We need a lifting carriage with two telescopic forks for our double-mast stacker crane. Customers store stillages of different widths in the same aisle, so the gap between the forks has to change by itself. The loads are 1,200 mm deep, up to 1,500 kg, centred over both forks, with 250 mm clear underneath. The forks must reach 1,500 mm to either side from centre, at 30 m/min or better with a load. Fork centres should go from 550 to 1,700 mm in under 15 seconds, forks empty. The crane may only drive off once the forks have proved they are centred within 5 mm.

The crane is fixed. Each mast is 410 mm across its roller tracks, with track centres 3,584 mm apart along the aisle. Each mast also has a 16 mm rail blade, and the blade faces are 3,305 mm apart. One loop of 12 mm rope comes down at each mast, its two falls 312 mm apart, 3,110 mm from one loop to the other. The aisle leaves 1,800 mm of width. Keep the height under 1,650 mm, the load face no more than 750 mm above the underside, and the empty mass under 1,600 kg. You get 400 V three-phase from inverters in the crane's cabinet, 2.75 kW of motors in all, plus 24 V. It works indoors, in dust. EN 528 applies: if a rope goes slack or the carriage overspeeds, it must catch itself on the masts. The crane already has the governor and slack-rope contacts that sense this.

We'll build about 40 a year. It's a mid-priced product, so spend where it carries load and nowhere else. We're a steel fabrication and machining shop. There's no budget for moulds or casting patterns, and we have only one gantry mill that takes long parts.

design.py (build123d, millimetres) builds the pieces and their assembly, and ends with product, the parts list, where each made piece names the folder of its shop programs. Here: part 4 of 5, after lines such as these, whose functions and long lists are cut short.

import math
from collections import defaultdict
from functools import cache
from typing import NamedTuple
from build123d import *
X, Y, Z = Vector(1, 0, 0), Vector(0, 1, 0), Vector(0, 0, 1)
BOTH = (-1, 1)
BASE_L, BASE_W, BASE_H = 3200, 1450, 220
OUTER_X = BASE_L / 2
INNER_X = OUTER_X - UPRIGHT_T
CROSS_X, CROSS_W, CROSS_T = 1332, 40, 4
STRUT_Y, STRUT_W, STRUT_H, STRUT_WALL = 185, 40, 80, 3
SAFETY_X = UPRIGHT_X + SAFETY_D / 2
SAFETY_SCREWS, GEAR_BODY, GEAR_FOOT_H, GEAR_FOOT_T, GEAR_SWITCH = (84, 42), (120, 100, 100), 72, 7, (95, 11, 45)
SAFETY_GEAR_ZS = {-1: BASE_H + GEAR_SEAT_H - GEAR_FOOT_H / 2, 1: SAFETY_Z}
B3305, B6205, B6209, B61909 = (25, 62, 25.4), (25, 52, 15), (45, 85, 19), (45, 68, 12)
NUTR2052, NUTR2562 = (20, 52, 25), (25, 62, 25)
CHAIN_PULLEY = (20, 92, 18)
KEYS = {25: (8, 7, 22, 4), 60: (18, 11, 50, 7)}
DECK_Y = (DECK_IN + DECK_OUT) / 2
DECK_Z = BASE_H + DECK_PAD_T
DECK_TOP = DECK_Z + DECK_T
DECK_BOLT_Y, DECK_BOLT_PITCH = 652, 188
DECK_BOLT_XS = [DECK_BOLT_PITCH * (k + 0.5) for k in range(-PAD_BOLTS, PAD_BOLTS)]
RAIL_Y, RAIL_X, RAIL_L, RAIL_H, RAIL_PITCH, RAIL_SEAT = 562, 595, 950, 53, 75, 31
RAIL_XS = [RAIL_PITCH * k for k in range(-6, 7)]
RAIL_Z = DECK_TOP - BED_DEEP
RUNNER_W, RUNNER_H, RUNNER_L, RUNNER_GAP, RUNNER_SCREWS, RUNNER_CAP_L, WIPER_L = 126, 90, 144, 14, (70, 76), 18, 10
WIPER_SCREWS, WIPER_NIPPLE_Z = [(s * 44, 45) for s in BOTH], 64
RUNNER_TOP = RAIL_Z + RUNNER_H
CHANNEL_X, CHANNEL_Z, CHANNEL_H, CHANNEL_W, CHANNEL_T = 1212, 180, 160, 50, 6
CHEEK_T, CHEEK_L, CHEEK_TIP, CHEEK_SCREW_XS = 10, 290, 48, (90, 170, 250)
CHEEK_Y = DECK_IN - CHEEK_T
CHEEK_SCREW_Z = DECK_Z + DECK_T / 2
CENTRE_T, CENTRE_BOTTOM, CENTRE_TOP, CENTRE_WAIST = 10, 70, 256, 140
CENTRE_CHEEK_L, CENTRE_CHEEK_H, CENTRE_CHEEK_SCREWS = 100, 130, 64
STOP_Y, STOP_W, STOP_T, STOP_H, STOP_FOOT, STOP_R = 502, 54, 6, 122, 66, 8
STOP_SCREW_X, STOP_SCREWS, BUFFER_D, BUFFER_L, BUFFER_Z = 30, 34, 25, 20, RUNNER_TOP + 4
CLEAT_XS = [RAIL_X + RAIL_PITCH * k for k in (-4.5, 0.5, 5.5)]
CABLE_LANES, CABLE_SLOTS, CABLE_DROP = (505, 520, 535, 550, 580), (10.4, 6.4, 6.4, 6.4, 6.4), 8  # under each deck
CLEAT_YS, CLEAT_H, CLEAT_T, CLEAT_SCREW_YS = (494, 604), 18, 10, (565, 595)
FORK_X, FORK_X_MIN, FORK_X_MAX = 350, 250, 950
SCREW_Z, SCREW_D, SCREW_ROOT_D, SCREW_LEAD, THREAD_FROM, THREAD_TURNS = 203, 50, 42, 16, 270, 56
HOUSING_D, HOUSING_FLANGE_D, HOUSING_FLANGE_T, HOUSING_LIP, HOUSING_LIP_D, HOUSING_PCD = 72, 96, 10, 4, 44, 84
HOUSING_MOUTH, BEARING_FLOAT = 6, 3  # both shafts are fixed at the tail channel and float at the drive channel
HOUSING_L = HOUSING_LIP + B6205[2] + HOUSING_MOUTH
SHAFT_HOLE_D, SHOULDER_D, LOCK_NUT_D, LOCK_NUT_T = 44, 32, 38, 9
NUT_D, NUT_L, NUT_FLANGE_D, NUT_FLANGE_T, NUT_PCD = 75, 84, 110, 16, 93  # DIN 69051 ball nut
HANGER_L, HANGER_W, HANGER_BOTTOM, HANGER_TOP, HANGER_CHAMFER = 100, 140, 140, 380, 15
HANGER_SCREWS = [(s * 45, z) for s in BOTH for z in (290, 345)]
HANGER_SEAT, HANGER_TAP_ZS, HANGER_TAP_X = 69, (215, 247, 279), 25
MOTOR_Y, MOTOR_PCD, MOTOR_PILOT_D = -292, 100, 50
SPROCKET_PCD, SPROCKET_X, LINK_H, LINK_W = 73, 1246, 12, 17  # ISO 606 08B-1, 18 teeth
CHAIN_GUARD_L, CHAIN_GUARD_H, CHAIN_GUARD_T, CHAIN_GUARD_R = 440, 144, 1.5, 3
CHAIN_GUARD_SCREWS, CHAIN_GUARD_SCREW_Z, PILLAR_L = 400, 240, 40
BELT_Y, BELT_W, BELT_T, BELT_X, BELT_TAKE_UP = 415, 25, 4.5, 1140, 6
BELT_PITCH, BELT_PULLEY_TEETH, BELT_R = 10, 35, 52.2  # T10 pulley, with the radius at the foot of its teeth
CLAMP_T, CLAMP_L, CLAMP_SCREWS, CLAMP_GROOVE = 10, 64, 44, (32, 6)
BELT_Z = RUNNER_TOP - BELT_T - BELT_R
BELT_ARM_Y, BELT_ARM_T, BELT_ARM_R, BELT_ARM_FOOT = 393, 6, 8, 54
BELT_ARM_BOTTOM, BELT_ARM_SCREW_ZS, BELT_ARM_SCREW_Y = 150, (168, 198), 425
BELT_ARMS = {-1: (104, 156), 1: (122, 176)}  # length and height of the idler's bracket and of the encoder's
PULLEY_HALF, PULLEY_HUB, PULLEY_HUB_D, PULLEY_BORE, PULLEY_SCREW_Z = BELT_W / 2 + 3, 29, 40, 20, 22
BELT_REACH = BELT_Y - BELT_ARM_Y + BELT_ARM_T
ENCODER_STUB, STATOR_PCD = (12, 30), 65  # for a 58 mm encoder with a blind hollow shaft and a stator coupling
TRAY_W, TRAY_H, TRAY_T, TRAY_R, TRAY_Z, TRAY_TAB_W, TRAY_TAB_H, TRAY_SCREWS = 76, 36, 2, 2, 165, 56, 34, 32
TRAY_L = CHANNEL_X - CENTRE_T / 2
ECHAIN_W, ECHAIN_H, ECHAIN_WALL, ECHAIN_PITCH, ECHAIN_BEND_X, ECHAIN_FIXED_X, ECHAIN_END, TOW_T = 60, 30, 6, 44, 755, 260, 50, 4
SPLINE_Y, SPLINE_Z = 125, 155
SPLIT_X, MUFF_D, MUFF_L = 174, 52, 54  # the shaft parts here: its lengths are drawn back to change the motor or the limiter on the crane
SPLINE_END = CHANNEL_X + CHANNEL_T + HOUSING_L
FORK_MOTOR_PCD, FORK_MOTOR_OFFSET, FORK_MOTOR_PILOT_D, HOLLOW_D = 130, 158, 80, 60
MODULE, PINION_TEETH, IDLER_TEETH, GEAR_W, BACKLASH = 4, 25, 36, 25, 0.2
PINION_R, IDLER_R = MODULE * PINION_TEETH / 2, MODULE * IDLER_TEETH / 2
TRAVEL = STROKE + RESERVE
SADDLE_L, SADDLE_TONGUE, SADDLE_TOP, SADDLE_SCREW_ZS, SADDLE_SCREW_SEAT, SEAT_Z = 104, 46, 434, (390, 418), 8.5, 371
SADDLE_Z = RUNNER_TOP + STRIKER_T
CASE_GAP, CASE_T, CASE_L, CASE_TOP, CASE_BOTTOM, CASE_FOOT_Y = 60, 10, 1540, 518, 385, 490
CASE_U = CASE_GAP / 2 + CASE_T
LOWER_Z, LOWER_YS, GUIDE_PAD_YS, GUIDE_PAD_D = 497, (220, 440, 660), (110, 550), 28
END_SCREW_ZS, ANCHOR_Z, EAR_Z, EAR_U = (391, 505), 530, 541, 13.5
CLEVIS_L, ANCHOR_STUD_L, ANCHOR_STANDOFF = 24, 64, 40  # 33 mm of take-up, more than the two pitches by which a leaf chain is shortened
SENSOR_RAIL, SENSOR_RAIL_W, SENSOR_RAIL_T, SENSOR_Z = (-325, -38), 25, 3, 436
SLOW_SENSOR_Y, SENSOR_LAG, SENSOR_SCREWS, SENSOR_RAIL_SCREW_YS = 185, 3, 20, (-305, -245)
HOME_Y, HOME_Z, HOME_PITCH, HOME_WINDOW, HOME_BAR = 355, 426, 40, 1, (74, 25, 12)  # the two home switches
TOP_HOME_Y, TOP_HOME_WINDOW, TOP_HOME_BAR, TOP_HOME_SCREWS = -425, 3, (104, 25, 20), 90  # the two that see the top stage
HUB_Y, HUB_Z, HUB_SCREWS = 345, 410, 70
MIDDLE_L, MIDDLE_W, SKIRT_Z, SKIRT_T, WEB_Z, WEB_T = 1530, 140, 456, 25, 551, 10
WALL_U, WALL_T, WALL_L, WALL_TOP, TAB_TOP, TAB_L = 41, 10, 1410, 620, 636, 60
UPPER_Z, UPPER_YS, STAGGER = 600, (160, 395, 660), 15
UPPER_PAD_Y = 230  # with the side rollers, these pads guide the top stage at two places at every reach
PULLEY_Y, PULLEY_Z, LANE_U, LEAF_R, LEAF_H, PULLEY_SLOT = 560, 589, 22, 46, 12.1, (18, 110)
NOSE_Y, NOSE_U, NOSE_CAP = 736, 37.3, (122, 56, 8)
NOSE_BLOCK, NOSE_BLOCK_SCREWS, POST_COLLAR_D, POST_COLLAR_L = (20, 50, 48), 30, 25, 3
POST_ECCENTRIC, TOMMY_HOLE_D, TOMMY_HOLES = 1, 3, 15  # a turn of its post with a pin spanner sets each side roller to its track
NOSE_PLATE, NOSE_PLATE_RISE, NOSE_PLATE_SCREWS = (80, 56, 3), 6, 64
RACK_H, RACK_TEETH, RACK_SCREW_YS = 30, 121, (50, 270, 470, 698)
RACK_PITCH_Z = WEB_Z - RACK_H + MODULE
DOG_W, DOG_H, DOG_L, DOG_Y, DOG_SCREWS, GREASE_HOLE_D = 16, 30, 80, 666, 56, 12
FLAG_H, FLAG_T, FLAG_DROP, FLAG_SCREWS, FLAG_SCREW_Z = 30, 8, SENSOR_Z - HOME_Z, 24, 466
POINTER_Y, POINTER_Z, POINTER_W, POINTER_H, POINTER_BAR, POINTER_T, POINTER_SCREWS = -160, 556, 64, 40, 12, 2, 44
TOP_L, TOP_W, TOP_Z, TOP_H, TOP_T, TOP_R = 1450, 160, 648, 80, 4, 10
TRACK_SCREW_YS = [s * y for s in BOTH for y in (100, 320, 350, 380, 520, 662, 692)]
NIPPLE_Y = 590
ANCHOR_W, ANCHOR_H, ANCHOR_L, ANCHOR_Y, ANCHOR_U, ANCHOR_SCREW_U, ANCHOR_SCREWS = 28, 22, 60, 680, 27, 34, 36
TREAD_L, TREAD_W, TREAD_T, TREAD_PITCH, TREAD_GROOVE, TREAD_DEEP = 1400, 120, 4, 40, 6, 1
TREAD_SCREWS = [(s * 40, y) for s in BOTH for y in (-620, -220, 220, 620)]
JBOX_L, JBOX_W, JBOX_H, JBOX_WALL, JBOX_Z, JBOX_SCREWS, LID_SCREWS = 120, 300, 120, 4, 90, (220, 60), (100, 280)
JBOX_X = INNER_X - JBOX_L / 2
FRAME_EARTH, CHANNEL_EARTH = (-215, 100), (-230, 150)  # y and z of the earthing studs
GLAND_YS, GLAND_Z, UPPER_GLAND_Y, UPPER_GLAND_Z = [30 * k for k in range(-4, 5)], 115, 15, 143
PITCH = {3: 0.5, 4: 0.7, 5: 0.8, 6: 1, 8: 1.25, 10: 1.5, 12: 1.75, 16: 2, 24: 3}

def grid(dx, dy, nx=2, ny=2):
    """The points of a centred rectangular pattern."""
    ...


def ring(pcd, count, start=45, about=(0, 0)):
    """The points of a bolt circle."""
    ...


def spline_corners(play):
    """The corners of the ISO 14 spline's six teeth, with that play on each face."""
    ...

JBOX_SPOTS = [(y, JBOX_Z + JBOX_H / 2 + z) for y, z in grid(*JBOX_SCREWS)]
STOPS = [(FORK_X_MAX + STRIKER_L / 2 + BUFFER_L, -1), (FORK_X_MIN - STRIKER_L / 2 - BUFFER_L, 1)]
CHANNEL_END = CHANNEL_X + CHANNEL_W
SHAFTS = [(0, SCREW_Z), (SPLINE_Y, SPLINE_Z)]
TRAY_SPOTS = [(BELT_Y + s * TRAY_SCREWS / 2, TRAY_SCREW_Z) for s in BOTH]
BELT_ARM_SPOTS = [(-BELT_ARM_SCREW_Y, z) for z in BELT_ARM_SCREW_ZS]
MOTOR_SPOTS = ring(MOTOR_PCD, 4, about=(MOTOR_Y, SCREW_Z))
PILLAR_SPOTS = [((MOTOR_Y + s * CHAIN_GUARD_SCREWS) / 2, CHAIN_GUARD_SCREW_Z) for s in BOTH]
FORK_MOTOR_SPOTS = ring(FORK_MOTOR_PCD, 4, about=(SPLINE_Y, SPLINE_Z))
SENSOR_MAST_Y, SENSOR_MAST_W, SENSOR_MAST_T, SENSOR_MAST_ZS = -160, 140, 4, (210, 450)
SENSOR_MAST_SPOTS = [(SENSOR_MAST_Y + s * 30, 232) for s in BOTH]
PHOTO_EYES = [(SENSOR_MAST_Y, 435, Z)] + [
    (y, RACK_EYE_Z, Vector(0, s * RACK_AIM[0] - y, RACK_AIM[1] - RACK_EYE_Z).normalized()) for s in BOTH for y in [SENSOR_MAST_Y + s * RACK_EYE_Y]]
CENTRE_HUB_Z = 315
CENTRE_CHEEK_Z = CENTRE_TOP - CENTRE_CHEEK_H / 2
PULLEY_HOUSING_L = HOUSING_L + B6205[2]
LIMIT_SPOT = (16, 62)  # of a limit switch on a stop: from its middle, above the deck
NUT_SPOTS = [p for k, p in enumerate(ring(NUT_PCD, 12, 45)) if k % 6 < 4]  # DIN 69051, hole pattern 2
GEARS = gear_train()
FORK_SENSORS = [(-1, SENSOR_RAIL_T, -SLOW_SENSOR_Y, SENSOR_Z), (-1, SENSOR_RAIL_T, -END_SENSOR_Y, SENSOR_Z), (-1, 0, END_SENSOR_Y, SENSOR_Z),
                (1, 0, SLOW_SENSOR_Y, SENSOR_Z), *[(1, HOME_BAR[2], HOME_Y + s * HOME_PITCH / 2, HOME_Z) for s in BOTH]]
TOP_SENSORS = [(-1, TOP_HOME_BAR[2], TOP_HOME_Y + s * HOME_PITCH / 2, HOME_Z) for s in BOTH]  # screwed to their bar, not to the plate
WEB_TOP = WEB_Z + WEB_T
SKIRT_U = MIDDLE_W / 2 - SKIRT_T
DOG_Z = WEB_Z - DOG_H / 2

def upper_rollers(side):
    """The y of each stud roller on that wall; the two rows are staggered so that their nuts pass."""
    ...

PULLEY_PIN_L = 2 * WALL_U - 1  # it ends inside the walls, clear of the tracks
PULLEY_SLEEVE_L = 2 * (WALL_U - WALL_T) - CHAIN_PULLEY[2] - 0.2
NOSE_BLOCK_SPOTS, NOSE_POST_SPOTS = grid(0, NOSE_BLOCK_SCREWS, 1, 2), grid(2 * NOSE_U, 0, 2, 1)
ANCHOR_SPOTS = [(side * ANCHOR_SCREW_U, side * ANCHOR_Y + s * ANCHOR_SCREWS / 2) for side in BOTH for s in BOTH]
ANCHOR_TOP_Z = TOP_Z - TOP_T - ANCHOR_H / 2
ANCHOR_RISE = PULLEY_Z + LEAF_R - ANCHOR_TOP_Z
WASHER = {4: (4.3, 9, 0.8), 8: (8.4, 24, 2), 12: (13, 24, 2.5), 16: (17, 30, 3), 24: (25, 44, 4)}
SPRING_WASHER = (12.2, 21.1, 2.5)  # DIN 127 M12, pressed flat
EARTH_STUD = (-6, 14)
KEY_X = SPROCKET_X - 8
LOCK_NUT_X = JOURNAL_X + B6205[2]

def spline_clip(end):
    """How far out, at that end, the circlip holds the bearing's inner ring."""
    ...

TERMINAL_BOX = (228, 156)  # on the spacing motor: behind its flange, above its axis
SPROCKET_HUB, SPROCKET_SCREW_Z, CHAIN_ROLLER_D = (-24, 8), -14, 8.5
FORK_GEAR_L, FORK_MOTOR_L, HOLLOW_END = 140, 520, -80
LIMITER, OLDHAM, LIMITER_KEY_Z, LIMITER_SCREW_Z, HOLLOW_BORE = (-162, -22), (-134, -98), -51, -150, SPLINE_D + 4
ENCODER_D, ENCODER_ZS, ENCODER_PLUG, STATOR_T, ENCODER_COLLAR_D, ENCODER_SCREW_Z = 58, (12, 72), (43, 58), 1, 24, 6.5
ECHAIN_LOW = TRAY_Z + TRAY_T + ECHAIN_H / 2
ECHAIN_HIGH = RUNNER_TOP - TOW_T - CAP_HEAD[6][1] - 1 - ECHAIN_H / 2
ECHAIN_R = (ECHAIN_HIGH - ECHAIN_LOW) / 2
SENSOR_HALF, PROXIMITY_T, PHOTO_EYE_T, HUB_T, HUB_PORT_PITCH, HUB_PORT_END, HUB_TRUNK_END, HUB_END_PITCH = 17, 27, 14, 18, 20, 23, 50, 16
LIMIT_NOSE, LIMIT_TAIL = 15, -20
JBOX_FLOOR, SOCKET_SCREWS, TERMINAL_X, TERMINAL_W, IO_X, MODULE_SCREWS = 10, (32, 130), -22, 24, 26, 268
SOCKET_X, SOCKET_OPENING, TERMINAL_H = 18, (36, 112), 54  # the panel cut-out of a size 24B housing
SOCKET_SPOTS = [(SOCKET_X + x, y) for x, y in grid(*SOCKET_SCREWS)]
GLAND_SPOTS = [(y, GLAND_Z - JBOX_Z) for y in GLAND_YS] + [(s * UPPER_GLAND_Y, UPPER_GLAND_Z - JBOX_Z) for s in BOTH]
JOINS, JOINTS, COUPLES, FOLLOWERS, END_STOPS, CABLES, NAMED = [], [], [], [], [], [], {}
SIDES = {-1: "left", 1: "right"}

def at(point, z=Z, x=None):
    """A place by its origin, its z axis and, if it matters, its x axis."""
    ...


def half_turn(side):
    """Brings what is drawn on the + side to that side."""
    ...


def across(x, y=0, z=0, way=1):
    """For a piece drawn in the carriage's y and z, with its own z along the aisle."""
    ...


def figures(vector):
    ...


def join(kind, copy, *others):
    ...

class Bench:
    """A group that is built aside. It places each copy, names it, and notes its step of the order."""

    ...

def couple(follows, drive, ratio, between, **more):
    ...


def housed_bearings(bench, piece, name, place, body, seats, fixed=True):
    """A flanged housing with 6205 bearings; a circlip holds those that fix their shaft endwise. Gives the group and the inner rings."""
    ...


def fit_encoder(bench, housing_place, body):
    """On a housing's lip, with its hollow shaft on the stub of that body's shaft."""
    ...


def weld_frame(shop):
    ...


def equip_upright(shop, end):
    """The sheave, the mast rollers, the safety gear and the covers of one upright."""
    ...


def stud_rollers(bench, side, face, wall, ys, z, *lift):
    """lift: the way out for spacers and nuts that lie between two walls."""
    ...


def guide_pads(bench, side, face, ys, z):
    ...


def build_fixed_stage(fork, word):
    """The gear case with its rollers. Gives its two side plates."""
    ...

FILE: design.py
def build_middle_stage(fork, word):
    middle = fork.aside(f"{word} middle stage", body=f"{word} middle")
    NAMED[word, "stage"] = middle.fit("Middle stage", Location())
    for s in BOTH:
        stud_rollers(middle, s, WALL_U, WALL_T, upper_rollers(s), UPPER_Z, Z * 60)
        guide_pads(middle, s, WALL_U, [UPPER_PAD_Y], UPPER_Z)
        pin, name = at((s * WALL_U, -s * PULLEY_Y, PULLEY_Z), -s * X, Z), f"{word} chain pulley {1 + (s > 0)}"
        middle.unit("Chain pulley inner", "Chain pulley", pin * Pos(0, 0, WALL_T), name, Z * 110)
        middle.joint("hinge", name, (s * LANE_U, -s * PULLEY_Y, PULLEY_Z), X)
        middle.fit("Pulley sleeve", pin * Pos(0, 0, WALL_T + CHAIN_PULLEY[2]), Z * 70)
        middle.fit("Pulley pin", pin * Pos(0, 0, WALL_U - PULLEY_PIN_L / 2), s * X * 100)
        middle.here(pin).screws("Set screw M6x6", [(SHOULDER_D / 2, 0, WALL_T + CHAIN_PULLEY[2] + PULLEY_SLEEVE_L / 2)], X)
    for s in BOTH:
        stand = middle.here(half_turn(s) * Pos(0, NOSE_Y, WEB_TOP))
        stand.fit("Nose block", Location(), Z * 80)
        nose = stand.aside(f"{word} nose {s}", Pos(0, 0, NOSE_BLOCK[2]))
        nose.fit("Nose cap", Location())
        for k in BOTH:
            foot, name = Vector(k * NOSE_U, POST_ECCENTRIC, -NUTR2052[2]), f"{word} side roller {2 + s + (k > 0)}"
            nose.unit("Side roller inner", "Side roller", Pos(foot), name, -Z * 30)
            nose.fit("Nose post", Pos(foot - Z * POST_COLLAR_L), -Z * 40)
            nose.joint("hinge", name, foot + Z * NUTR2052[2] / 2, Z)
        nose.screws("Sunk screw M8x25", [(*p, NOSE_CAP[2]) for p in NOSE_POST_SPOTS], Z)
        stand.take(nose, Z * 60)
        stand.screws("Sunk screw M8x65", [(*p, NOSE_BLOCK[2] + NOSE_CAP[2]) for p in NOSE_BLOCK_SPOTS], Z, 80)
        edge = stand.here(at((0, NOSE_CAP[1] / 2, NOSE_BLOCK[2] + NOSE_CAP[2] / 2), Y, -X))
        edge.fit("Nose plate", Location(), Z * 20)
        edge.screws("Button screw M4x12", [(*p, NOSE_PLATE[2]) for p in grid(NOSE_PLATE_SCREWS, 0, 2, 1)], Z)
    middle.fit("Home flag", across(MIDDLE_W / 2, HOME_Y, FLAG_SCREW_Z), X * 20)
    middle.screws("Cap screw M4x16", [(MIDDLE_W / 2 + FLAG_T, HOME_Y + s * FLAG_SCREWS / 2, FLAG_SCREW_Z) for s in BOTH], X)
    middle.fit("Pointer", across(-MIDDLE_W / 2, POINTER_Y, POINTER_Z, -1), -X * 20)
    middle.screws("Cap screw M4x10", [(-MIDDLE_W / 2 - POINTER_T, POINTER_Y + s * POINTER_SCREWS / 2, POINTER_Z) for s in BOTH], -X)
    return middle


def build_top_stage(fork, word):
    top, inside = fork.aside(f"{word} top stage", body=f"{word} top"), TOP_W / 2 - TOP_T
    top.fit("Top shell", Location())
    for s in BOTH:
        top.fit("Top track", across(s * inside, 0, UPPER_Z, -s), -Z * 80)
        top.screws("Button screw M10x16", [(s * TOP_W / 2, y, UPPER_Z) for y in TRACK_SCREW_YS], s * X)
        top.screws("Grease nipple", [(s * inside, k * NIPPLE_Y, UPPER_Z) for k in BOTH], s * X)
    top.fit("Top flag", across(-TOP_W / 2, TOP_HOME_Y, UPPER_Z, -1), -X * 20)
    top.screws("Cap screw M4x20", [(-TOP_W / 2 - FLAG_T, TOP_HOME_Y + s * FLAG_SCREWS / 2, UPPER_Z) for s in BOTH], -X)
    return top

def build_fork(hand):
    word = SIDES[hand]
    fork = Bench(f"{word} fork", Pos(hand * FORK_X, 0, 0), f"{word} fork")
    plates = build_fixed_stage(fork, word)
    middle = build_middle_stage(fork, word)
    rack = NAMED[middle.body] = fork.fit("Rack", Pos(0, 0, RACK_PITCH_Z), Z * 60, body=middle.body)
    fork.take(middle, -Y * 1600)
    join("press", rack, *fork.screws("Dowel", [(0, 0, WEB_Z - WEB_T)], Z, 110, body=middle.body))
    fork.screws("Cap screw M10x20", [(0, s * y, WEB_TOP) for s in BOTH for y in RACK_SCREW_YS], Z, 110, body=middle.body)
    fork.joint("slide", middle.body, (0, 0, LOWER_Z), Y, range=[-TRAVEL, TRAVEL])
    for s in BOTH:  # the dog on that side trails when the fork runs out that way
        dog = fork.aside(f"{word} dog {s}", half_turn(s), middle.body)
        bar = dog.fit("Stop dog", Pos(SKIRT_U - DOG_W / 2, -DOG_Y, DOG_Z))
        pad = dog.fit("Stop pad", at((CASE_U - CASE_T / 2, DOG_L / 2 - DOG_Y, DOG_Z), Y, X), Y * 20)
        join("glue", pad, bar)
        fork.take(dog, -s * Y * 200)
        join("press", bar, fork.fit("Dog dowel", at((s * MIDDLE_W / 2, -s * DOG_Y, DOG_Z), -s * X), s * X * 50, body=middle.body))
        fork.screws("Cap screw M8x40", [(s * MIDDLE_W / 2, -s * DOG_Y + k * DOG_SCREWS / 2, DOG_Z) for k in BOTH], s * X, body=middle.body)
        END_STOPS.append({"joint": middle.body, "at": s * TRAVEL, "between": [pad, plates[s]]})
    top = build_top_stage(fork, word)
    fork.take(top, -Y * 1600)
    middle.joint("slide", top.body, (0, 0, UPPER_Z), Y, range=[-TRAVEL, TRAVEL])
    for s in BOTH:
        anchor = fork.aside(f"{word} top anchor {s}", half_turn(s) * Pos(0, ANCHOR_Y, ANCHOR_TOP_Z), top.body)
        bar = anchor.fit("Anchor block", Pos(ANCHOR_U, 0, 0))
        anchor.fit("Top anchor", at((LANE_U, -ANCHOR_L / 2, ANCHOR_RISE), -Y, X), -Y * 45)
        pad = anchor.fit("Anchor pad", at((WALL_U - WALL_T / 2, -ANCHOR_L / 2, -1), -Y, X), -Y * 40)
        join("glue", pad, bar)
        fork.take(anchor, s * Y * 200)
        join("press", bar, fork.fit("Anchor dowel", at((s * ANCHOR_SCREW_U, s * ANCHOR_Y, TOP_Z), -Z), Z * 30, body=top.body))
        END_STOPS.append({"joint": top.body, "at": -s * TRAVEL, "between": [pad, NAMED[word, "stage"]]})
    fork.screws("Sunk screw M5x16", [(*p, TOP_Z) for p in ANCHOR_SPOTS], Z, body=top.body)
    NAMED[word, "tread"] = fork.fit("Tread plate", Pos(0, 0, TOP_Z), Z * 20, body=top.body)
    fork.screws("Sunk screw M4x8", [(*p, TOP_Z + TREAD_T) for p in TREAD_SCREWS], Z, body=top.body)
    fork.fit("Nut housing", across(hand * CASE_U, way=hand), hand * X * 60)
    fork.screws("Cap screw M10x80", [(hand * (CASE_U + HANGER_SEAT), *p) for p in HANGER_SCREWS], hand * X, 120)
    return fork


def build_guides(unit):
    """Deck plates, rails, blocks and saddles, with both forks on them."""
    centre = unit.aside("centre member")
    bearer = centre.fit("Centre bearer", across(-CENTRE_T / 2))
    for s in BOTH:
        centre.weld("Centre cheek", at((0, s * CHEEK_Y, CENTRE_CHEEK_Z), s * Y, -s * X), s * Y * 30, bearer)
    unit.take(centre)
    for s in BOTH:
        unit.fit("Deck plate", half_turn(-s) * Pos(0, -DECK_Y, DECK_Z), s * Y * 30)
        unit.screws("Cap screw M10x25", [(k * CENTRE_CHEEK_SCREWS / 2, s * CHEEK_Y, CHEEK_SCREW_Z) for k in BOTH], -s * Y)
        for hand, word in SIDES.items():
            body, spots = f"{word} fork", [(hand * RAIL_X + x, s * RAIL_Y) for x in RAIL_XS]
            rail = unit.fit("Profile rail", Pos(hand * RAIL_X, s * RAIL_Y, RAIL_Z), Z * 30)
            unit.screws("Cap screw M16x50", [(*p, RAIL_Z + RAIL_SEAT) for p in spots], Z, 80)
            join("press", rail, *unit.screws("Rail cap", [(*p, RAIL_Z + RAIL_H) for p in spots], Z))
            runner = unit.aside(f"{word} block {s}", Pos(hand * FORK_X, s * RAIL_Y, RAIL_Z), body)
            runner.fit("Rail block", Location())
            for k in BOTH:
                face = RUNNER_L / 2 + RUNNER_CAP_L
                runner.fit("Block end cap", Pos(k * (face - RUNNER_CAP_L / 2), 0, 0), k * X * 30)
                runner.fit("Block wiper", Pos(k * (face + WIPER_L / 2), 0, 0), k * X * 30)
                runner.screws("Cap screw M4x35", [(k * (face + WIPER_L), *p) for p in WIPER_SCREWS], k * X)
                runner.screws("Grease nipple", [(k * (face + WIPER_L), 0, WIPER_NIPPLE_Z)], k * X)
            unit.take(runner, hand * X * 1050)
            seat = Pos(hand * FORK_X, s * RAIL_Y, 0) * half_turn(s)
            NAMED["striker", hand, s] = unit.fit("Striker", seat * Pos(0, 0, RUNNER_TOP), Z * 30, body=body)
            unit.fit("Saddle", seat * Pos(0, 0, SADDLE_Z), Z * 30, body=body)
            unit.fit_all("Cap screw M16x35", [seat * Pos(*p, SADDLE_Z + SADDLE_SCREW_SEAT) for p in grid(*RUNNER_SCREWS)], Z * 130, body=body)
    motor = across(CENTRE_T / 2, SPLINE_Y, SPLINE_Z)
    shaft = motor * Rot(0, 0, math.degrees(GEARS["pinion"][3]))
    NAMED["fork drive"] = unit.step([unit.new("Fork gearmotor", motor), unit.new("Fork motor shaft", shaft, "cross shaft")], X * 80)
    unit.screws("Cap screw M10x30", [(-CENTRE_T / 2, *p) for p in FORK_MOTOR_SPOTS], -X)
    keyed_hub(unit, "Torque limiter", shaft, "cross shaft", HOLLOW_D, LIMITER_KEY_Z, LIMITER_KEY_Z, -Z)
    for hand, word in SIDES.items():
        unit.take(build_fork(hand), Z * 400)
        unit.joint("slide", f"{word} fork", (hand * FORK_X, 0, RAIL_Z + RAIL_H), hand * X, range=[FORK_X_MIN - FORK_X, FORK_X_MAX - FORK_X])
        for k in BOTH:
            unit.each("Cap screw M12x25", [(hand * FORK_X + k * CASE_U, s * RAIL_Y, z) for s in BOTH for z in SADDLE_SCREW_ZS], k * X, 80, body=f"{word} fork")
    return shaft


def keyed_hub(bench, piece, place, body, shaft_d, key_z, screw_z, way=Z):
    """A hub on its parallel key, with a set screw over the key."""
    width, height, _, sink = KEYS[shaft_d]
    here, floor = bench.here(place, body), shaft_d / 2 - sink
    here.fit(f"Parallel key {width} x {height}", Pos(floor, 0, key_z), X * 20)
    hub = here.fit(piece, Location(), way * 70)
    here.screws("Set screw M6x10", [(floor + height + 10, 0, screw_z)], X, 70)
    return hub


def build_fork_unit():
    """All that is black: built and tried on its own, then lowered onto the frame."""
    unit = Bench("fork unit")
    shaft = build_guides(unit)
    spline = unit.here(Pos(-CENTRE_T / 2, 0, 0) * shaft, "cross shaft")
    NAMED["left spline"] = spline.fit("Spline shaft", Location(), -Z * 1500)
    unit.fit("Spline muff", spline.place * Pos(0, 0, SPLIT_X), X * 40, -Z * 150, body="cross shaft")
    NAMED["right spline"] = spline.fit("Spline tail", Location(), Z * 1200)
    locks = [CENTRE_T / 2 + LIMITER_SCREW_Z] + [SPLIT_X + s * MUFF_L / 4 for s in BOTH]
    spline.screws("Set screw M6x10", [(spline_corners(-0.08)[1][0] + 10, 0, z) for z in locks], X, 20)
    screw = unit.fit("Ball screw", across(0, 0, SCREW_Z, -1), -X * 2500, body="screw")
    for (y, z), body in zip(SHAFTS, ("screw", "cross shaft")):
        unit.joint("hinge", body, (0, y, z), X)
    for end, word in SIDES.items():
        out, flange = end * X, FORK_X + CASE_U + HANGER_L
        NAMED[word, "nut"] = unit.fit("Ball nut", across(end * flange, 0, SCREW_Z, end), out * 900, body=f"{word} fork")
        unit.screws("Cap screw M10x35", [(end * (flange + NUT_FLANGE_T), y, SCREW_Z + z) for y, z in NUT_SPOTS], out, body=f"{word} fork")
        seats = [HOUSING_LIP + BEARING_FLOAT * (end < 0)]
        inner, outer = across(end * (CHANNEL_X - HOUSING_L), *SHAFTS[0], end), across(end * SPLINE_END, *SHAFTS[1], -end)
        housing, rings = housed_bearings(unit, "Bearing housing", f"{word} screw bearing", inner, "screw", seats, end > 0)
        unit.take(housing, out * 90)
        join("press", screw, *rings)
        if end > 0:
            unit.screws("Lock nut", [(LOCK_NUT_X, *SHAFTS[0])], out, body="screw")
        member = unit.aside(f"{word} cross member")
        channel = member.fit("Tail channel" if end > 0 else "Drive channel", half_turn(end) * Pos(CHANNEL_X, 0, CHANNEL_Z))
        for s in BOTH:
            member.weld("Channel cheek", at((end * CHANNEL_END, s * (CHEEK_Y + CHEEK_T / 2) - end * CHEEK_T / 2, CHANNEL_Z), end * Y, -out), s * Y * 30, channel)
        unit.take(member, out * 320)
        for s in BOTH:
            unit.screws("Cap screw M10x25", [(end * (CHANNEL_END - x), s * CHEEK_Y, CHEEK_SCREW_Z) for x in CHEEK_SCREW_XS], -s * Y)
        housing, rings = housed_bearings(unit, "Bearing housing", f"{word} spline bearing", outer, "cross shaft", seats, end > 0)
        unit.take(housing, out * 90)
        join("press", NAMED[f"{word} spline"], *rings)
        unit.screws("Circlip 25", [(end * spline_clip(end), *SHAFTS[1])], out, body="cross shaft")
        for place in (inner, outer):  # tightened last, with the fork run up to them, so that each housing lies where its shaft wants it
            unit.here(place).each("Cap screw M6x16", [(*p, HOUSING_L - HOUSING_FLANGE_T) for p in ring(HOUSING_PCD, 4)], -Z)
    fit_encoder(unit, outer, "cross shaft")

    NAMED["spacing drive"] = unit.unit("Spacing gearmotor", "Spacing motor shaft", across(-CHANNEL_X, MOTOR_Y, SCREW_Z, -1), "spacing motor", X * 60)
    unit.joint("hinge", "spacing motor", (-CHANNEL_X, MOTOR_Y, SCREW_Z), X)
    unit.screws("Cap screw M6x16", [(-CHANNEL_X - CHANNEL_T, *p) for p in MOTOR_SPOTS], -X)
    sprockets = [keyed_hub(unit, piece, across(-SPROCKET_X, y, SCREW_Z, -1), body, B6205[0], KEY_X - SPROCKET_X, SPROCKET_SCREW_Z)
                 for piece, y, body in (("Slip sprocket", MOTOR_Y, "spacing motor"), ("Sprocket", 0, "screw"))]
    chain = unit.fit("Roller chain", across(-SPROCKET_X, 0, SCREW_Z, -1))
    unit.steps[-1]["in_place"] = "threaded"
    web = -CHANNEL_X - CHANNEL_T
    unit.screws("Guard pillar", [(web, *p) for p in PILLAR_SPOTS], -X, 60)
    unit.fit("Chain guard", across(web - PILLAR_L - CHAIN_GUARD_T, MOTOR_Y / 2, CHANNEL_Z), -X * 60)
    unit.screws("Button screw M6x10", [(web - PILLAR_L - CHAIN_GUARD_T, *p) for p in PILLAR_SPOTS], -X)
    couple("screw", "left fork", 360 / SCREW_LEAD, [screw, NAMED["left", "nut"]], unit=True)
    couple("right fork", "screw", SCREW_LEAD / 360, [NAMED["right", "nut"], screw], unit=True)
    COUPLES.append({"follows": "spacing motor", "drive": "screw", "between": sprockets, "belt": chain})

    pulleys = {}
    for end, name in ((-1, "belt idler"), (1, "encoder")):
        arm, level = unit.aside(name + " group"), BELT_ARM_BOTTOM + BELT_ARMS[end][1] / 2
        arm.fit("Encoder bracket" if end > 0 else "Idler bracket", at((end * CHANNEL_X, BELT_ARM_T - BELT_ARM_Y, level), -end * X, -Y))
        hub = arm.here(at((end * BELT_X, BELT_ARM_T - BELT_ARM_Y, BELT_Z), -Y, Z))
        hub.joint("hinge", name, (0, 0, BELT_REACH), Z)
        if end < 0:
            pulleys[end] = hub.step([hub.new("Idler stud", Location()), hub.new("Idler pulley", Pos(0, 0, BELT_REACH), name)], Z * 30)[1]
            hub.screws("Nut M12", [(0, 0, 0)], -Z)
        else:  # the pulley's own two bearings take the belt's pull
            place = at((0, 0, -PULLEY_HOUSING_L), Z, Y)
            housing, rings = housed_bearings(hub, "Pulley housing", "pulley bearing", place, name, [HOUSING_LIP, HOUSING_LIP + B6205[2]])
            join("press", housing.fit("Pulley shaft", Pos(0, 0, -ENCODER_STUB[1]), Z * 90, body=name), *rings)
            housing.screws("Circlip 25", [(0, 0, HOUSING_LIP)], -Z, body=name)
            hub.take(housing, -Z * 70)
            hub.screws("Cap screw M6x16", [(*p, -HOUSING_FLANGE_T) for p in ring(HOUSING_PCD, 4)], -Z, 80)
            fit_encoder(hub, place, name)
            pulleys[end] = hub.fit("Encoder pulley", Pos(0, 0, BELT_REACH), Z * 60, body=name)
            hub.screws("Set screw M6x10", [(PULLEY_HUB_D / 2, 0, BELT_REACH + PULLEY_SCREW_Z)], X, body=name)
        unit.take(arm, -end * X * 20)
        unit.screws("Cap screw M6x12", [(end * (CHANNEL_X - BELT_ARM_T), *p) for p in BELT_ARM_SPOTS], -end * X)
    belt = unit.fit("Timing belt", at((0, -BELT_Y, BELT_Z), -Y, X))
    unit.steps[-1]["in_place"] = "threaded"
    clamp = unit.fit("Belt clamp", Pos(-FORK_X, -BELT_Y, RUNNER_TOP - CLAMP_T), -Z * 10, Y * 80, body="left fork")
    unit.screws("Cap screw M6x16", [(-FORK_X, s * CLAMP_SCREWS / 2 - BELT_Y, RUNNER_TOP - CLAMP_T) for s in BOTH], -Z, body="left fork")
    couple("encoder", "left fork", 360 / (BELT_PITCH * BELT_PULLEY_TEETH), [pulleys[1], clamp], belt=belt)
    COUPLES.append({"follows": "belt idler", "drive": "encoder", "between": [pulleys[-1], pulleys[1]], "belt": belt})

    for end, word in SIDES.items():
        lane = Pos(0, BELT_Y, 0) * half_turn(end)
        unit.fit("Cable tray", lane * Pos(CHANNEL_X - TRAY_L / 2, 0, TRAY_Z), -Z * 160)
        unit.screws("Cap screw M6x10", [(end * (CHANNEL_X - TRAY_T), *p) for p in TRAY_SPOTS], -end * X)
        unit.step([unit.new("Energy chain", lane), unit.new("Energy chain end", lane * Pos(FORK_X, 0, RUNNER_TOP), f"{word} fork")])
        unit.steps[-1]["in_place"] = "threaded"
        spots = [BELT_Y + s * CLAMP_SCREWS / 2 for s in BOTH]
        unit.screws("Cap screw M6x20", [(end * ECHAIN_FIXED_X, y, TRAY_Z) for y in spots], -Z)
        unit.fit_all("Cap screw M6x12", [at((end * FORK_X, y, RUNNER_TOP - TOW_T), -Z) for y in spots], -Z * 14, -end * X * 130, body=f"{word} fork")
        for s in BOTH:
            for (x, way), travel in zip(STOPS, (FORK_X_MAX, FORK_X_MIN)):
                place = Pos(end * x, s * STOP_Y, DECK_TOP) * half_turn(-end * way)
                stop = unit.aside(f"{word} stop {s} {way}", place)
                stop.weld("Stop rib", at((0, STOP_T / 2, 0), -Y, X), (X + Z) * 30, stop.fit("Stop bracket", Location()))
                buffer = stop.screws("Buffer", [(0, 0, BUFFER_Z - DECK_TOP)], -X)[0]
                if end > 0 and s > 0:
                    spot = (-way * LIMIT_SPOT[0], LIMIT_SPOT[1])
                    stop.screws("Limit switch", [(0, *spot)], -X)
                    stop.screws("Sensor nut", [(0, *spot)], -X)
                    stop.screws("Sensor nut", [(STOP_T, *spot)], X)
                unit.take(stop, Z * 140)
                unit.fit_all("Cap screw M8x20", [place * Pos(STOP_SCREW_X, k * STOP_SCREWS / 2, STOP_T) for k in BOTH], Z * 40)
                if s < 0:
                    END_STOPS.append({"joint": f"{word} fork", "at": travel - FORK_X, "between": [NAMED["striker", end, s], buffer]})
    unit.screws("Cap screw M6x25", [(-CENTRE_T / 2 - TRAY_T, *p) for p in TRAY_SPOTS], -X)
    unit.screws("Nut M6", [(CENTRE_T / 2 + TRAY_T, *p) for p in TRAY_SPOTS], X)
    for s, count in ((-1, 2), (1, 3)):
        xs = [-x for x in CLEAT_XS[:count]] + CLEAT_XS
        unit.fit_all("Cable cleat", [across(x - s * CLEAT_T / 2, 0, DECK_Z, s) for x in xs], -Z * 30)
        unit.screws("Cap screw M4x25", [(x, s * y, DECK_Z - CLEAT_H) for x in xs for y in CLEAT_SCREW_YS], -Z)
    unit.screws("Earth stud", [(CHANNEL_X + CHANNEL_T, *CHANNEL_EARTH)], X)

    mast = unit.aside("sensor mast")
    mast.fit("Sensor mast", across(CENTRE_T / 2))
    eyes = [at((MAST_FACE, y, z), X, look.cross(X)) for y, z, look in PHOTO_EYES]
    mast.fit_all("Photo eye", eyes, X * 30)
    mast.fit_all("Cap screw M4x20", [eye * Pos(s * SENSOR_SCREWS / 2, 0, PHOTO_EYE_T) for eye in eyes for s in BOTH], X * 30)
    mast.fit("Sensor hub", at((MAST_FACE, SENSOR_MAST_Y, CENTRE_HUB_Z), X, -Y), X * 30)
    mast.screws("Cap screw M4x25", [(MAST_FACE + HUB_T, SENSOR_MAST_Y + s * HUB_SCREWS / 2, CENTRE_HUB_Z) for s in BOTH], X)
    unit.take(mast, X * 30)
    unit.screws("Cap screw M6x10", [(MAST_FACE, *p) for p in SENSOR_MAST_SPOTS], X)
    return unit


MAST_FACE = CENTRE_T / 2 + SENSOR_MAST_T


def gear_couples():
    rack_ratio = -math.radians(IDLER_R)
    train = [("middle", "far idler", rack_ratio), ("far idler", "centre idler", -1), ("centre idler", "low idler", -1), ("low idler", "pinion", -PINION_TEETH / IDLER_TEETH)]
    down = [(f"left {b}", f"left {a}", 1 / ratio) for a, b, ratio in train]
    up = [(f"right {a}", f"right {b}", ratio) for a, b, ratio in train[::-1]]
    for follows, drive, ratio in down:
        couple(follows, drive, ratio, [NAMED[follows], NAMED[drive]])
    couple("cross shaft", "left pinion", 1, [NAMED["left spline"], NAMED["left pinion"]])
    couple("right pinion", "cross shaft", 1, [NAMED["right pinion"], NAMED["right spline"]])
    for follows, drive, ratio in up + [(f"{word} near idler", f"{word} centre idler", -1) for word in SIDES.values()]:
        couple(follows, drive, ratio, [NAMED[follows], NAMED[drive]])
    for word in SIDES.values():
        COUPLES.append({"follows": f"{word} top", "drive": f"{word} middle", "ratio": 1, "cable": True})


def fit_junction_box(shop):
    box = shop.here(Pos(JBOX_X, 0, JBOX_Z))
    box.fit("Junction box", Location(), Z * 200)
    shop.screws("Sealing washer", [(INNER_X - JBOX_WALL, *p) for p in JBOX_SPOTS], -X, 20)
    shop.screws("Cap screw M4x10", [(INNER_X - JBOX_WALL - WASHER[4][2], *p) for p in JBOX_SPOTS], -X, 20)
    shop.screws("Earth stud", [(INNER_X, *FRAME_EARTH)], -X)
    box.screws("Earth stud", [(0, -JBOX_W / 2, GLAND_Z - JBOX_Z)], -Y)
    box.fit("Mast socket", at((SOCKET_X, 0, 0), -Z, X), -Z * 30)
    box.screws("Cap screw M4x10", [(*p, -4) for p in SOCKET_SPOTS], -Z)
    box.screws("Module pillar", [(IO_X, s * MODULE_SCREWS / 2, JBOX_FLOOR) for s in BOTH], Z, 150)  # the socket's wires leave under the module
    for piece, x, z in (("Terminal strip", TERMINAL_X, JBOX_FLOOR), ("Remote IO module", IO_X, JBOX_FLOOR + PILLAR_L)):
        box.fit(piece, Pos(x, 0, z), Z * 150)
        box.screws("Cap screw M4x10", [(x, s * MODULE_SCREWS / 2, z + 4) for s in BOTH], Z, 150)
    box.screws("Cable gland", [(-JBOX_L / 2, *p) for p in GLAND_SPOTS], -X, 20)
    box.fit("Junction lid", Pos(0, 0, JBOX_H), Z * 30)
    box.screws("Cap screw M6x16", [(*p, JBOX_H + JBOX_WALL) for p in grid(*LID_SCREWS)], Z)


@cache
def build_carriage():
    """Places every copy, and gives the order of assembly."""
    shop = Bench("carriage")
    weld_frame(shop)
    shop.take(build_fork_unit(), Z * 1400)
    bolts = [(x, s * DECK_BOLT_Y) for s in BOTH for x in DECK_BOLT_XS]
    for piece, lift in (("Washer M12", 0), ("Spring washer", WASHER[12][2]), ("Hex bolt M12x40", WASHER[12][2] + SPRING_WASHER[2])):
        shop.screws(piece, [(*p, DECK_TOP + lift) for p in bolts], Z)
    for end in BOTH:
        equip_upright(shop, end)
    fit_junction_box(shop)
    gear_couples()
    lay_cables()
    return shop.steps


# ======================================================================== Chains and cables

TERMINAL_FACE = JBOX_X + TERMINAL_X - TERMINAL_W / 2


def cable(d, finish, *runs):
    """runs: a body, then the (point, direction) pairs that ride on it."""
    CABLES.append({"d": d, "finish": finish, "through": [[body, figures(Vector(p)), figures(way.normalized())] for body, points in runs for p, way in points]})


def to_gland(k, start):
    """Through the cleats under a deck, from x = start to the terminal behind gland k."""
    lane = -CABLE_LANES[k] if k < 4 else CABLE_LANES[8 - k]
    y, inward = GLAND_YS[k], -math.copysign(1, lane) * Y
    corner, run_z = CHANNEL_END + 60 - 9 * (4 - abs(k - 4)), DECK_Z - CABLE_DROP
    return [((start, lane, run_z), X), ((CHANNEL_X - 150, lane, run_z), X), ((corner - 45, lane, GLAND_Z - 30), X),
            (Vector(corner, lane, GLAND_Z - 30) + inward * 45, inward), (Vector(corner, y, GLAND_Z) - inward * 38, inward),
            ((corner + 38, y, GLAND_Z), X), ((TERMINAL_FACE, y, GLAND_Z), X)]


def lay_cables():  # the ties that hold the thin sensor leads are left out
    for hand, word in SIDES.items():
        fork, x0 = f"{word} fork", hand * FORK_X
        for s in BOTH:  # LH0822 leaf chains: each pulls the top stage one way
            x, out = x0 - s * LANE_U, s * Y
            cable(round(LEAF_H), "blackened steel", (fork, [((x, -s * (CASE_L / 2 - ANCHOR_STANDOFF - CLEVIS_L), ANCHOR_Z), out)]),
                  (f"{word} middle", [((x, s * PULLEY_Y, PULLEY_Z - LEAF_R), out), ((x, s * (PULLEY_Y + LEAF_R), PULLEY_Z), Z), ((x, s * PULLEY_Y, PULLEY_Z + LEAF_R), -out)]),
                  (f"{word} top", [((x, -s * (ANCHOR_Y - ANCHOR_L / 2 - CLEVIS_L), PULLEY_Z + LEAF_R), -out)]))
        hub_x = x0 - CASE_U - HUB_T / 2
        for k, (side, pack, y, z) in enumerate(FORK_SENSORS):
            x, lane = x0 + side * (CASE_U + pack + PROXIMITY_T / 2), HUB_Z - 18 + 4 * (k % 3)
            port = Vector(hub_x, HUB_Y + HUB_PORT_PITCH * (k % 3 - 1), HUB_Z - side * HUB_PORT_END)
            lead = [((x, y, z - SENSOR_HALF), -Z)] + [((x, at_y, lane), Y) for at_y in (y + 25, HUB_Y - 85) if z == SENSOR_Z]
            if side < 0:  # over the hub into its upper sockets
                lead += [((hub_x, at_y, port.Z + 14), Y) for at_y in (HUB_Y - 45, port.Y - 14)]
            else:  # under the case into its lower ones
                lead += [((x0 - s * CASE_GAP / 2, port.Y, port.Z - 19), -X) for s in BOTH]
            cable(3, "black rubber", (fork, [*lead, (port, side * Z)]))
        for s, (side, pack, y, z) in zip(BOTH, TOP_SENSORS):  # along the case into the sockets on the hub's end
            x, lane = x0 + side * (CASE_U + pack + PROXIMITY_T / 2), HUB_Z - 21 + 3 * s
            port = Vector(hub_x, HUB_Y - HUB_TRUNK_END, HUB_Z + s * HUB_END_PITCH / 2)
            cable(3, "black rubber", (fork, [((x, y, z - SENSOR_HALF), -Z), ((x, y + 25, lane), Y), ((hub_x - 11, HUB_Y - 85, lane), Y), (port, Y)]))
        mouth = x0 - hand * (ECHAIN_END / 2 + 5)
        lead = [((hub_x, HUB_Y + HUB_TRUNK_END, HUB_Z), Y), ((hub_x - 3, BELT_Y + 3, HUB_Z - 24), -Z)]
        if hand < 0:
            lead += [((hub_x + 20, BELT_Y + 2, ECHAIN_HIGH + 43), X), ((mouth, BELT_Y, ECHAIN_HIGH + 43), X), ((mouth + 22, BELT_Y, ECHAIN_HIGH + 22), -Z)]
        lead += [((mouth, BELT_Y, ECHAIN_HIGH), hand * X), ((x0 + hand * ECHAIN_END, BELT_Y, ECHAIN_HIGH), hand * X)]
        run = [((hand * ECHAIN_BEND_X, BELT_Y, ECHAIN_HIGH), hand * X), ((hand * (ECHAIN_BEND_X + ECHAIN_R), BELT_Y, ECHAIN_LOW + ECHAIN_R), -Z),
               ((hand * ECHAIN_BEND_X, BELT_Y, ECHAIN_LOW), -hand * X), ((hand * (ECHAIN_FIXED_X - ECHAIN_END), BELT_Y, ECHAIN_LOW), -hand * X),
               ((hand * 140, BELT_Y + TRAY_W / 2, TRAY_Z + TRAY_H + 10), Y)]
        cable(6, "black rubber", (fork, lead), ("frame", run + to_gland(6 - (hand < 0), hand * 140 + 80)))

    # Spacing motor and its brake
    box = Vector(TERMINAL_BOX[0] - CHANNEL_X, MOTOR_Y, SCREW_Z + 108)
    cable(9, "black rubber", ("frame", [(box + Y * 70, Y), (box + (0, 105, -40), -Z), (box + (20, 105, -160), -Z), (box + (50, 60, -205), -Y),
                                        (box + (90, -120, -205), -Y), *to_gland(0, box.X + 260)]))
    cable(5, "white rubber", ("frame", [(box + X * 62, X), (box + (90, -40, 2), -Y), (box + (92, -125, -5), -Y), (box + (94, -160, -50), -Z),
                                        (box + (110, -195, -105), -Y), *to_gland(1, box.X + 170)]))
    # Belt encoder and cross shaft encoder
    plug = Vector(BELT_X - ENCODER_PLUG[0], BELT_ARM_T - BELT_ARM_Y + PULLEY_HOUSING_L + ENCODER_PLUG[1], BELT_Z)
    cable(6, "green rubber", ("frame", [(plug, -X), (plug + (-110, 0, -35), -X), (plug + (-185, -60, -85), -Y), (plug + (-185, -195, -80), -Y),
                                        *to_gland(2, plug.X - 125)]))
    plug = Vector(SPLINE_END + ENCODER_PLUG[1], SPLINE_Y - ENCODER_PLUG[0], SPLINE_Z)
    cable(6, "green rubber", ("frame", [(plug, -Y), *[((x, UPPER_GLAND_Y, UPPER_GLAND_Z), X) for x in (CROSS_X + 25, TERMINAL_FACE)]]))
    hub = Vector(MAST_FACE + HUB_T / 2, SENSOR_MAST_Y, CENTRE_HUB_Z)
    for y, z, look in PHOTO_EYES:
        cable(3, "black rubber", ("frame", [(Vector(hub.X - 2, y, z) - look * SENSOR_HALF, -look), (hub + (0, look.Y * HUB_PORT_PITCH, HUB_PORT_END), -Z)]))
    for k, (x, way) in enumerate(STOPS):
        tail, port = Vector(x + way * LIMIT_TAIL, STOP_Y + LIMIT_SPOT[0], DECK_TOP + LIMIT_SPOT[1]), hub + (0, k * HUB_PORT_PITCH, -HUB_PORT_END)
        over, level = tail + Vector(-40 * way, -20, 12), CENTRE_TOP + 6 + 4 * k
        run = [(tail, -way * X), (over, -Y)]
        run += [((over.X - 40, CHEEK_Y + 7, level + 4), -X), ((hub.X + 50, CHEEK_Y + 7, level), -X)] if way < 0 else []
        cable(3, "black rubber", ("frame", [*run, ((hub.X, BELT_Y - 40, level), -Y), ((hub.X, port.Y + 30, level), -Y), (port, Z)]))
    cable(6, "black rubber", ("frame", [(hub - Y * HUB_TRUNK_END, -Y), (hub + (10, -110, -60), -Z), (hub + (50, -180, -125), -Y), (hub + (60, -320, -125), -Y),
                                        *to_gland(3, hub.X + 130)]))
    # Trip magnet and switch of each safety gear
    switch = Vector(SAFETY_X + GEAR_SWITCH[2], GEAR_SWITCH[0], SAFETY_GEAR_ZS[1] + GEAR_SWITCH[1])
    drop = [((OUTER_X + 6, STRUT_Y - 30, z), -Z) for z in (switch.Z - 90, BASE_H, 75)]
    cable(6, "black rubber", ("frame", [(switch, Y), *drop, ((OUTER_X - 30, STRUT_Y - 30, 45), -X), ((CROSS_X + 30, 60, 45), -X), ((CROSS_X - 15, -UPPER_GLAND_Y, 100), Z),
                                        *[((x, -UPPER_GLAND_Y, UPPER_GLAND_Z), X) for x in (CROSS_X + 25, TERMINAL_FACE)]]))
    switch, behind = Vector(-switch.X, -switch.Y, SAFETY_GEAR_ZS[-1] + GEAR_SWITCH[1]), 8 - INNER_X
    cable(6, "black rubber", ("frame", [(switch, -Y), (switch + (45, -50, 14), X), (switch + (95, -45, 0), X), ((behind, -130, BASE_H - 10), -Z), ((behind, -70, GLAND_Z), Y),
                                        ((behind, CABLE_LANES[4] - 70, GLAND_Z), Y), ((behind + 70, CABLE_LANES[4], GLAND_Z), X), ((-CROSS_X, CABLE_LANES[4], GLAND_Z), X),
                                        *to_gland(4, 100 - CHANNEL_X)]))
    # Fork motor with its brake, and its encoder
    axis = Vector(CENTRE_T / 2, SPLINE_Y + FORK_MOTOR_OFFSET, SPLINE_Z)
    cable(10, "orange rubber", ("frame", [(axis + (310, 20, 115), X), (axis + (530, 50, 100), X), (axis + (590, 55, 20), -Z), (axis + (610, 110, -35), Y),
                                          *to_gland(8, axis.X + 760)]))
    cable(6, "green rubber", ("frame", [(axis + X * FORK_MOTOR_L, X), (axis + (FORK_MOTOR_L + 40, 70, -30), Y), (axis + (FORK_MOTOR_L + 40, 170, -30), Y),
                                        *to_gland(7, axis.X + 740)]))
    # Protective earth: from the terminal strip to the box's stud, and from there to the frame and to the fork unit
    wall, (inside, tip), green_yellow = Vector(JBOX_X, -JBOX_W / 2, GLAND_Z), EARTH_STUD, "#9db81e plastic"
    cable(4, green_yellow, ("frame", [(wall + (-13, 90, 39), Z), (wall + (-7, 72, 57), -Y), (wall + (0, 54, 30), -Z), (wall + Y * 32, -Y), (wall - Y * inside, -Y)]))
    cable(4, green_yellow, ("frame", [(wall - Y * tip, -Y), ((INNER_X - tip, *FRAME_EARTH), X)]))
    cable(4, green_yellow, ("frame", [(wall - Y * tip, -Y), (wall + (-60, -80, 5), -X), ((CHANNEL_X + CHANNEL_T + tip, *CHANNEL_EARTH), -X)]))


# ======================================================================== Pieces

GREEN, BLACK, ZINC, OXIDE = "#9cc42c paint", "#1f1f21 paint", "zinc steel", "blackened steel"
S235, S355, C45, CRMO, ACETAL = "mild steel S235", "structural steel S355", "steel C45", "alloy steel 42CrMo4", "acetal (POM)"
MADE = [
    (S355, GREEN, ["Side beam", "End stub", "Plain post", "Sensor post", "Top beam", "Low tie", "Strut", "Safety channel", "Gear seat",
                   "Bracket foot", "Bracket flange", "Bracket web", "Bracket nose"]),
    (S235, GREEN, ["End frame", "End cover", "Post cap", "Brace side", "Brace back", "Cross angle", "Gusset", "Deck pad", "Tie rail", "Tie loop",
                   "Sheave plate", "Sheave boss", "Rope shroud", "Bearer block", "Sheave bearer", "Safety rib", "Seat rib", "Bracket pad", "Jack lug", "Stop bar",
                   "Axle pad", "Keeper bar"]),
    (S235, BLACK, ["Deck plate", "Drive channel", "Tail channel", "Channel cheek", "Centre bearer", "Centre cheek", "Sensor mast", "Stop bracket", "Stop rib",
                   "Idler bracket", "Encoder bracket", "Gear guard", "Chain guard"]),
    (S355, BLACK, ["Sensor side plate", "Plain side plate", "Fork end plate", "Top shell"]),
    (S235, ZINC, ["Striker", "Belt clamp", "Sensor rail", "Home bar", "Top home bar", "Home flag", "Top flag", "Pointer", "Bearing retainer"]),
    (S235, OXIDE, ["Nose cap", "Nose plate", "Roller shield"]),
    (C45, ZINC, ["Sheave spacer", "End disc", "Case spacer", "Saddle"]),
    (C45, OXIDE, ["Guide roller", "Sheave hub", "Bearing housing", "Pulley housing", "Pulley shaft", "Gear sleeve", "Stud spacer", "Pulley sleeve", "Nose post",
                  "Nose block", "Stop dog", "Anchor block"]),
    (CRMO, ZINC, ["Face axle"]),
    (CRMO, OXIDE, ["Roller axle", "Sheave pin", "Support axle", "Gear pin", "Pulley pin", "Idler gear", "Pinion", "Rack", "Middle stage", "Top track"]),
    (ACETAL, "black plastic", ["Cable cleat"]),
    (ACETAL, "white plastic", ["Rope guide", "Sheave"]),
    ("phosphor bronze", "phosphor bronze", ["Guide pad"]),
    ("acrylic", "#c3c2a6 plastic", ["Sheave guard"]),
    ("aluminium 6061-T6", BLACK, ["Nut housing"]),
    ("aluminium 5052-H32", "#8d8b8e paint", ["Tread plate"]),
    ("galvanised steel DX51D", ZINC, ["Cable tray"]),
    ("TPU", "black rubber", ["Stop pad", "Anchor pad"]),
]
# Cap screws are class 12.9, other screws 8.8 or better. Every thread without a lock nut is set with medium threadlocker.
STANDARDS = {"Cap screw": "ISO4762", "Button screw": "ISO7380", "Sunk screw": "ISO10642", "Hex bolt": "ISO4017", "Set screw": "ISO4026",
             "Nut": "ISO4032", "Thin nut": "ISO4035", "Washer": "ISO7089"}

def thread(d, start, end, male=False, pitch=None):
    return {"male": male, "d": d, "pitch": pitch or PITCH[d], "from": list(start), "to": list(end)}


def stud(d, start, end, pitch=None):
    return [thread(d, (0, 0, start), (0, 0, end), True, pitch)]


def tapped_face(d, spots, start, end):
    return [thread(d, (*p, start), (*p, end)) for p in spots]


def bought(name, finish, grams, material="steel", **more):
    return {"bought": name, "finish": finish, "material": material, "grams": grams, **more}
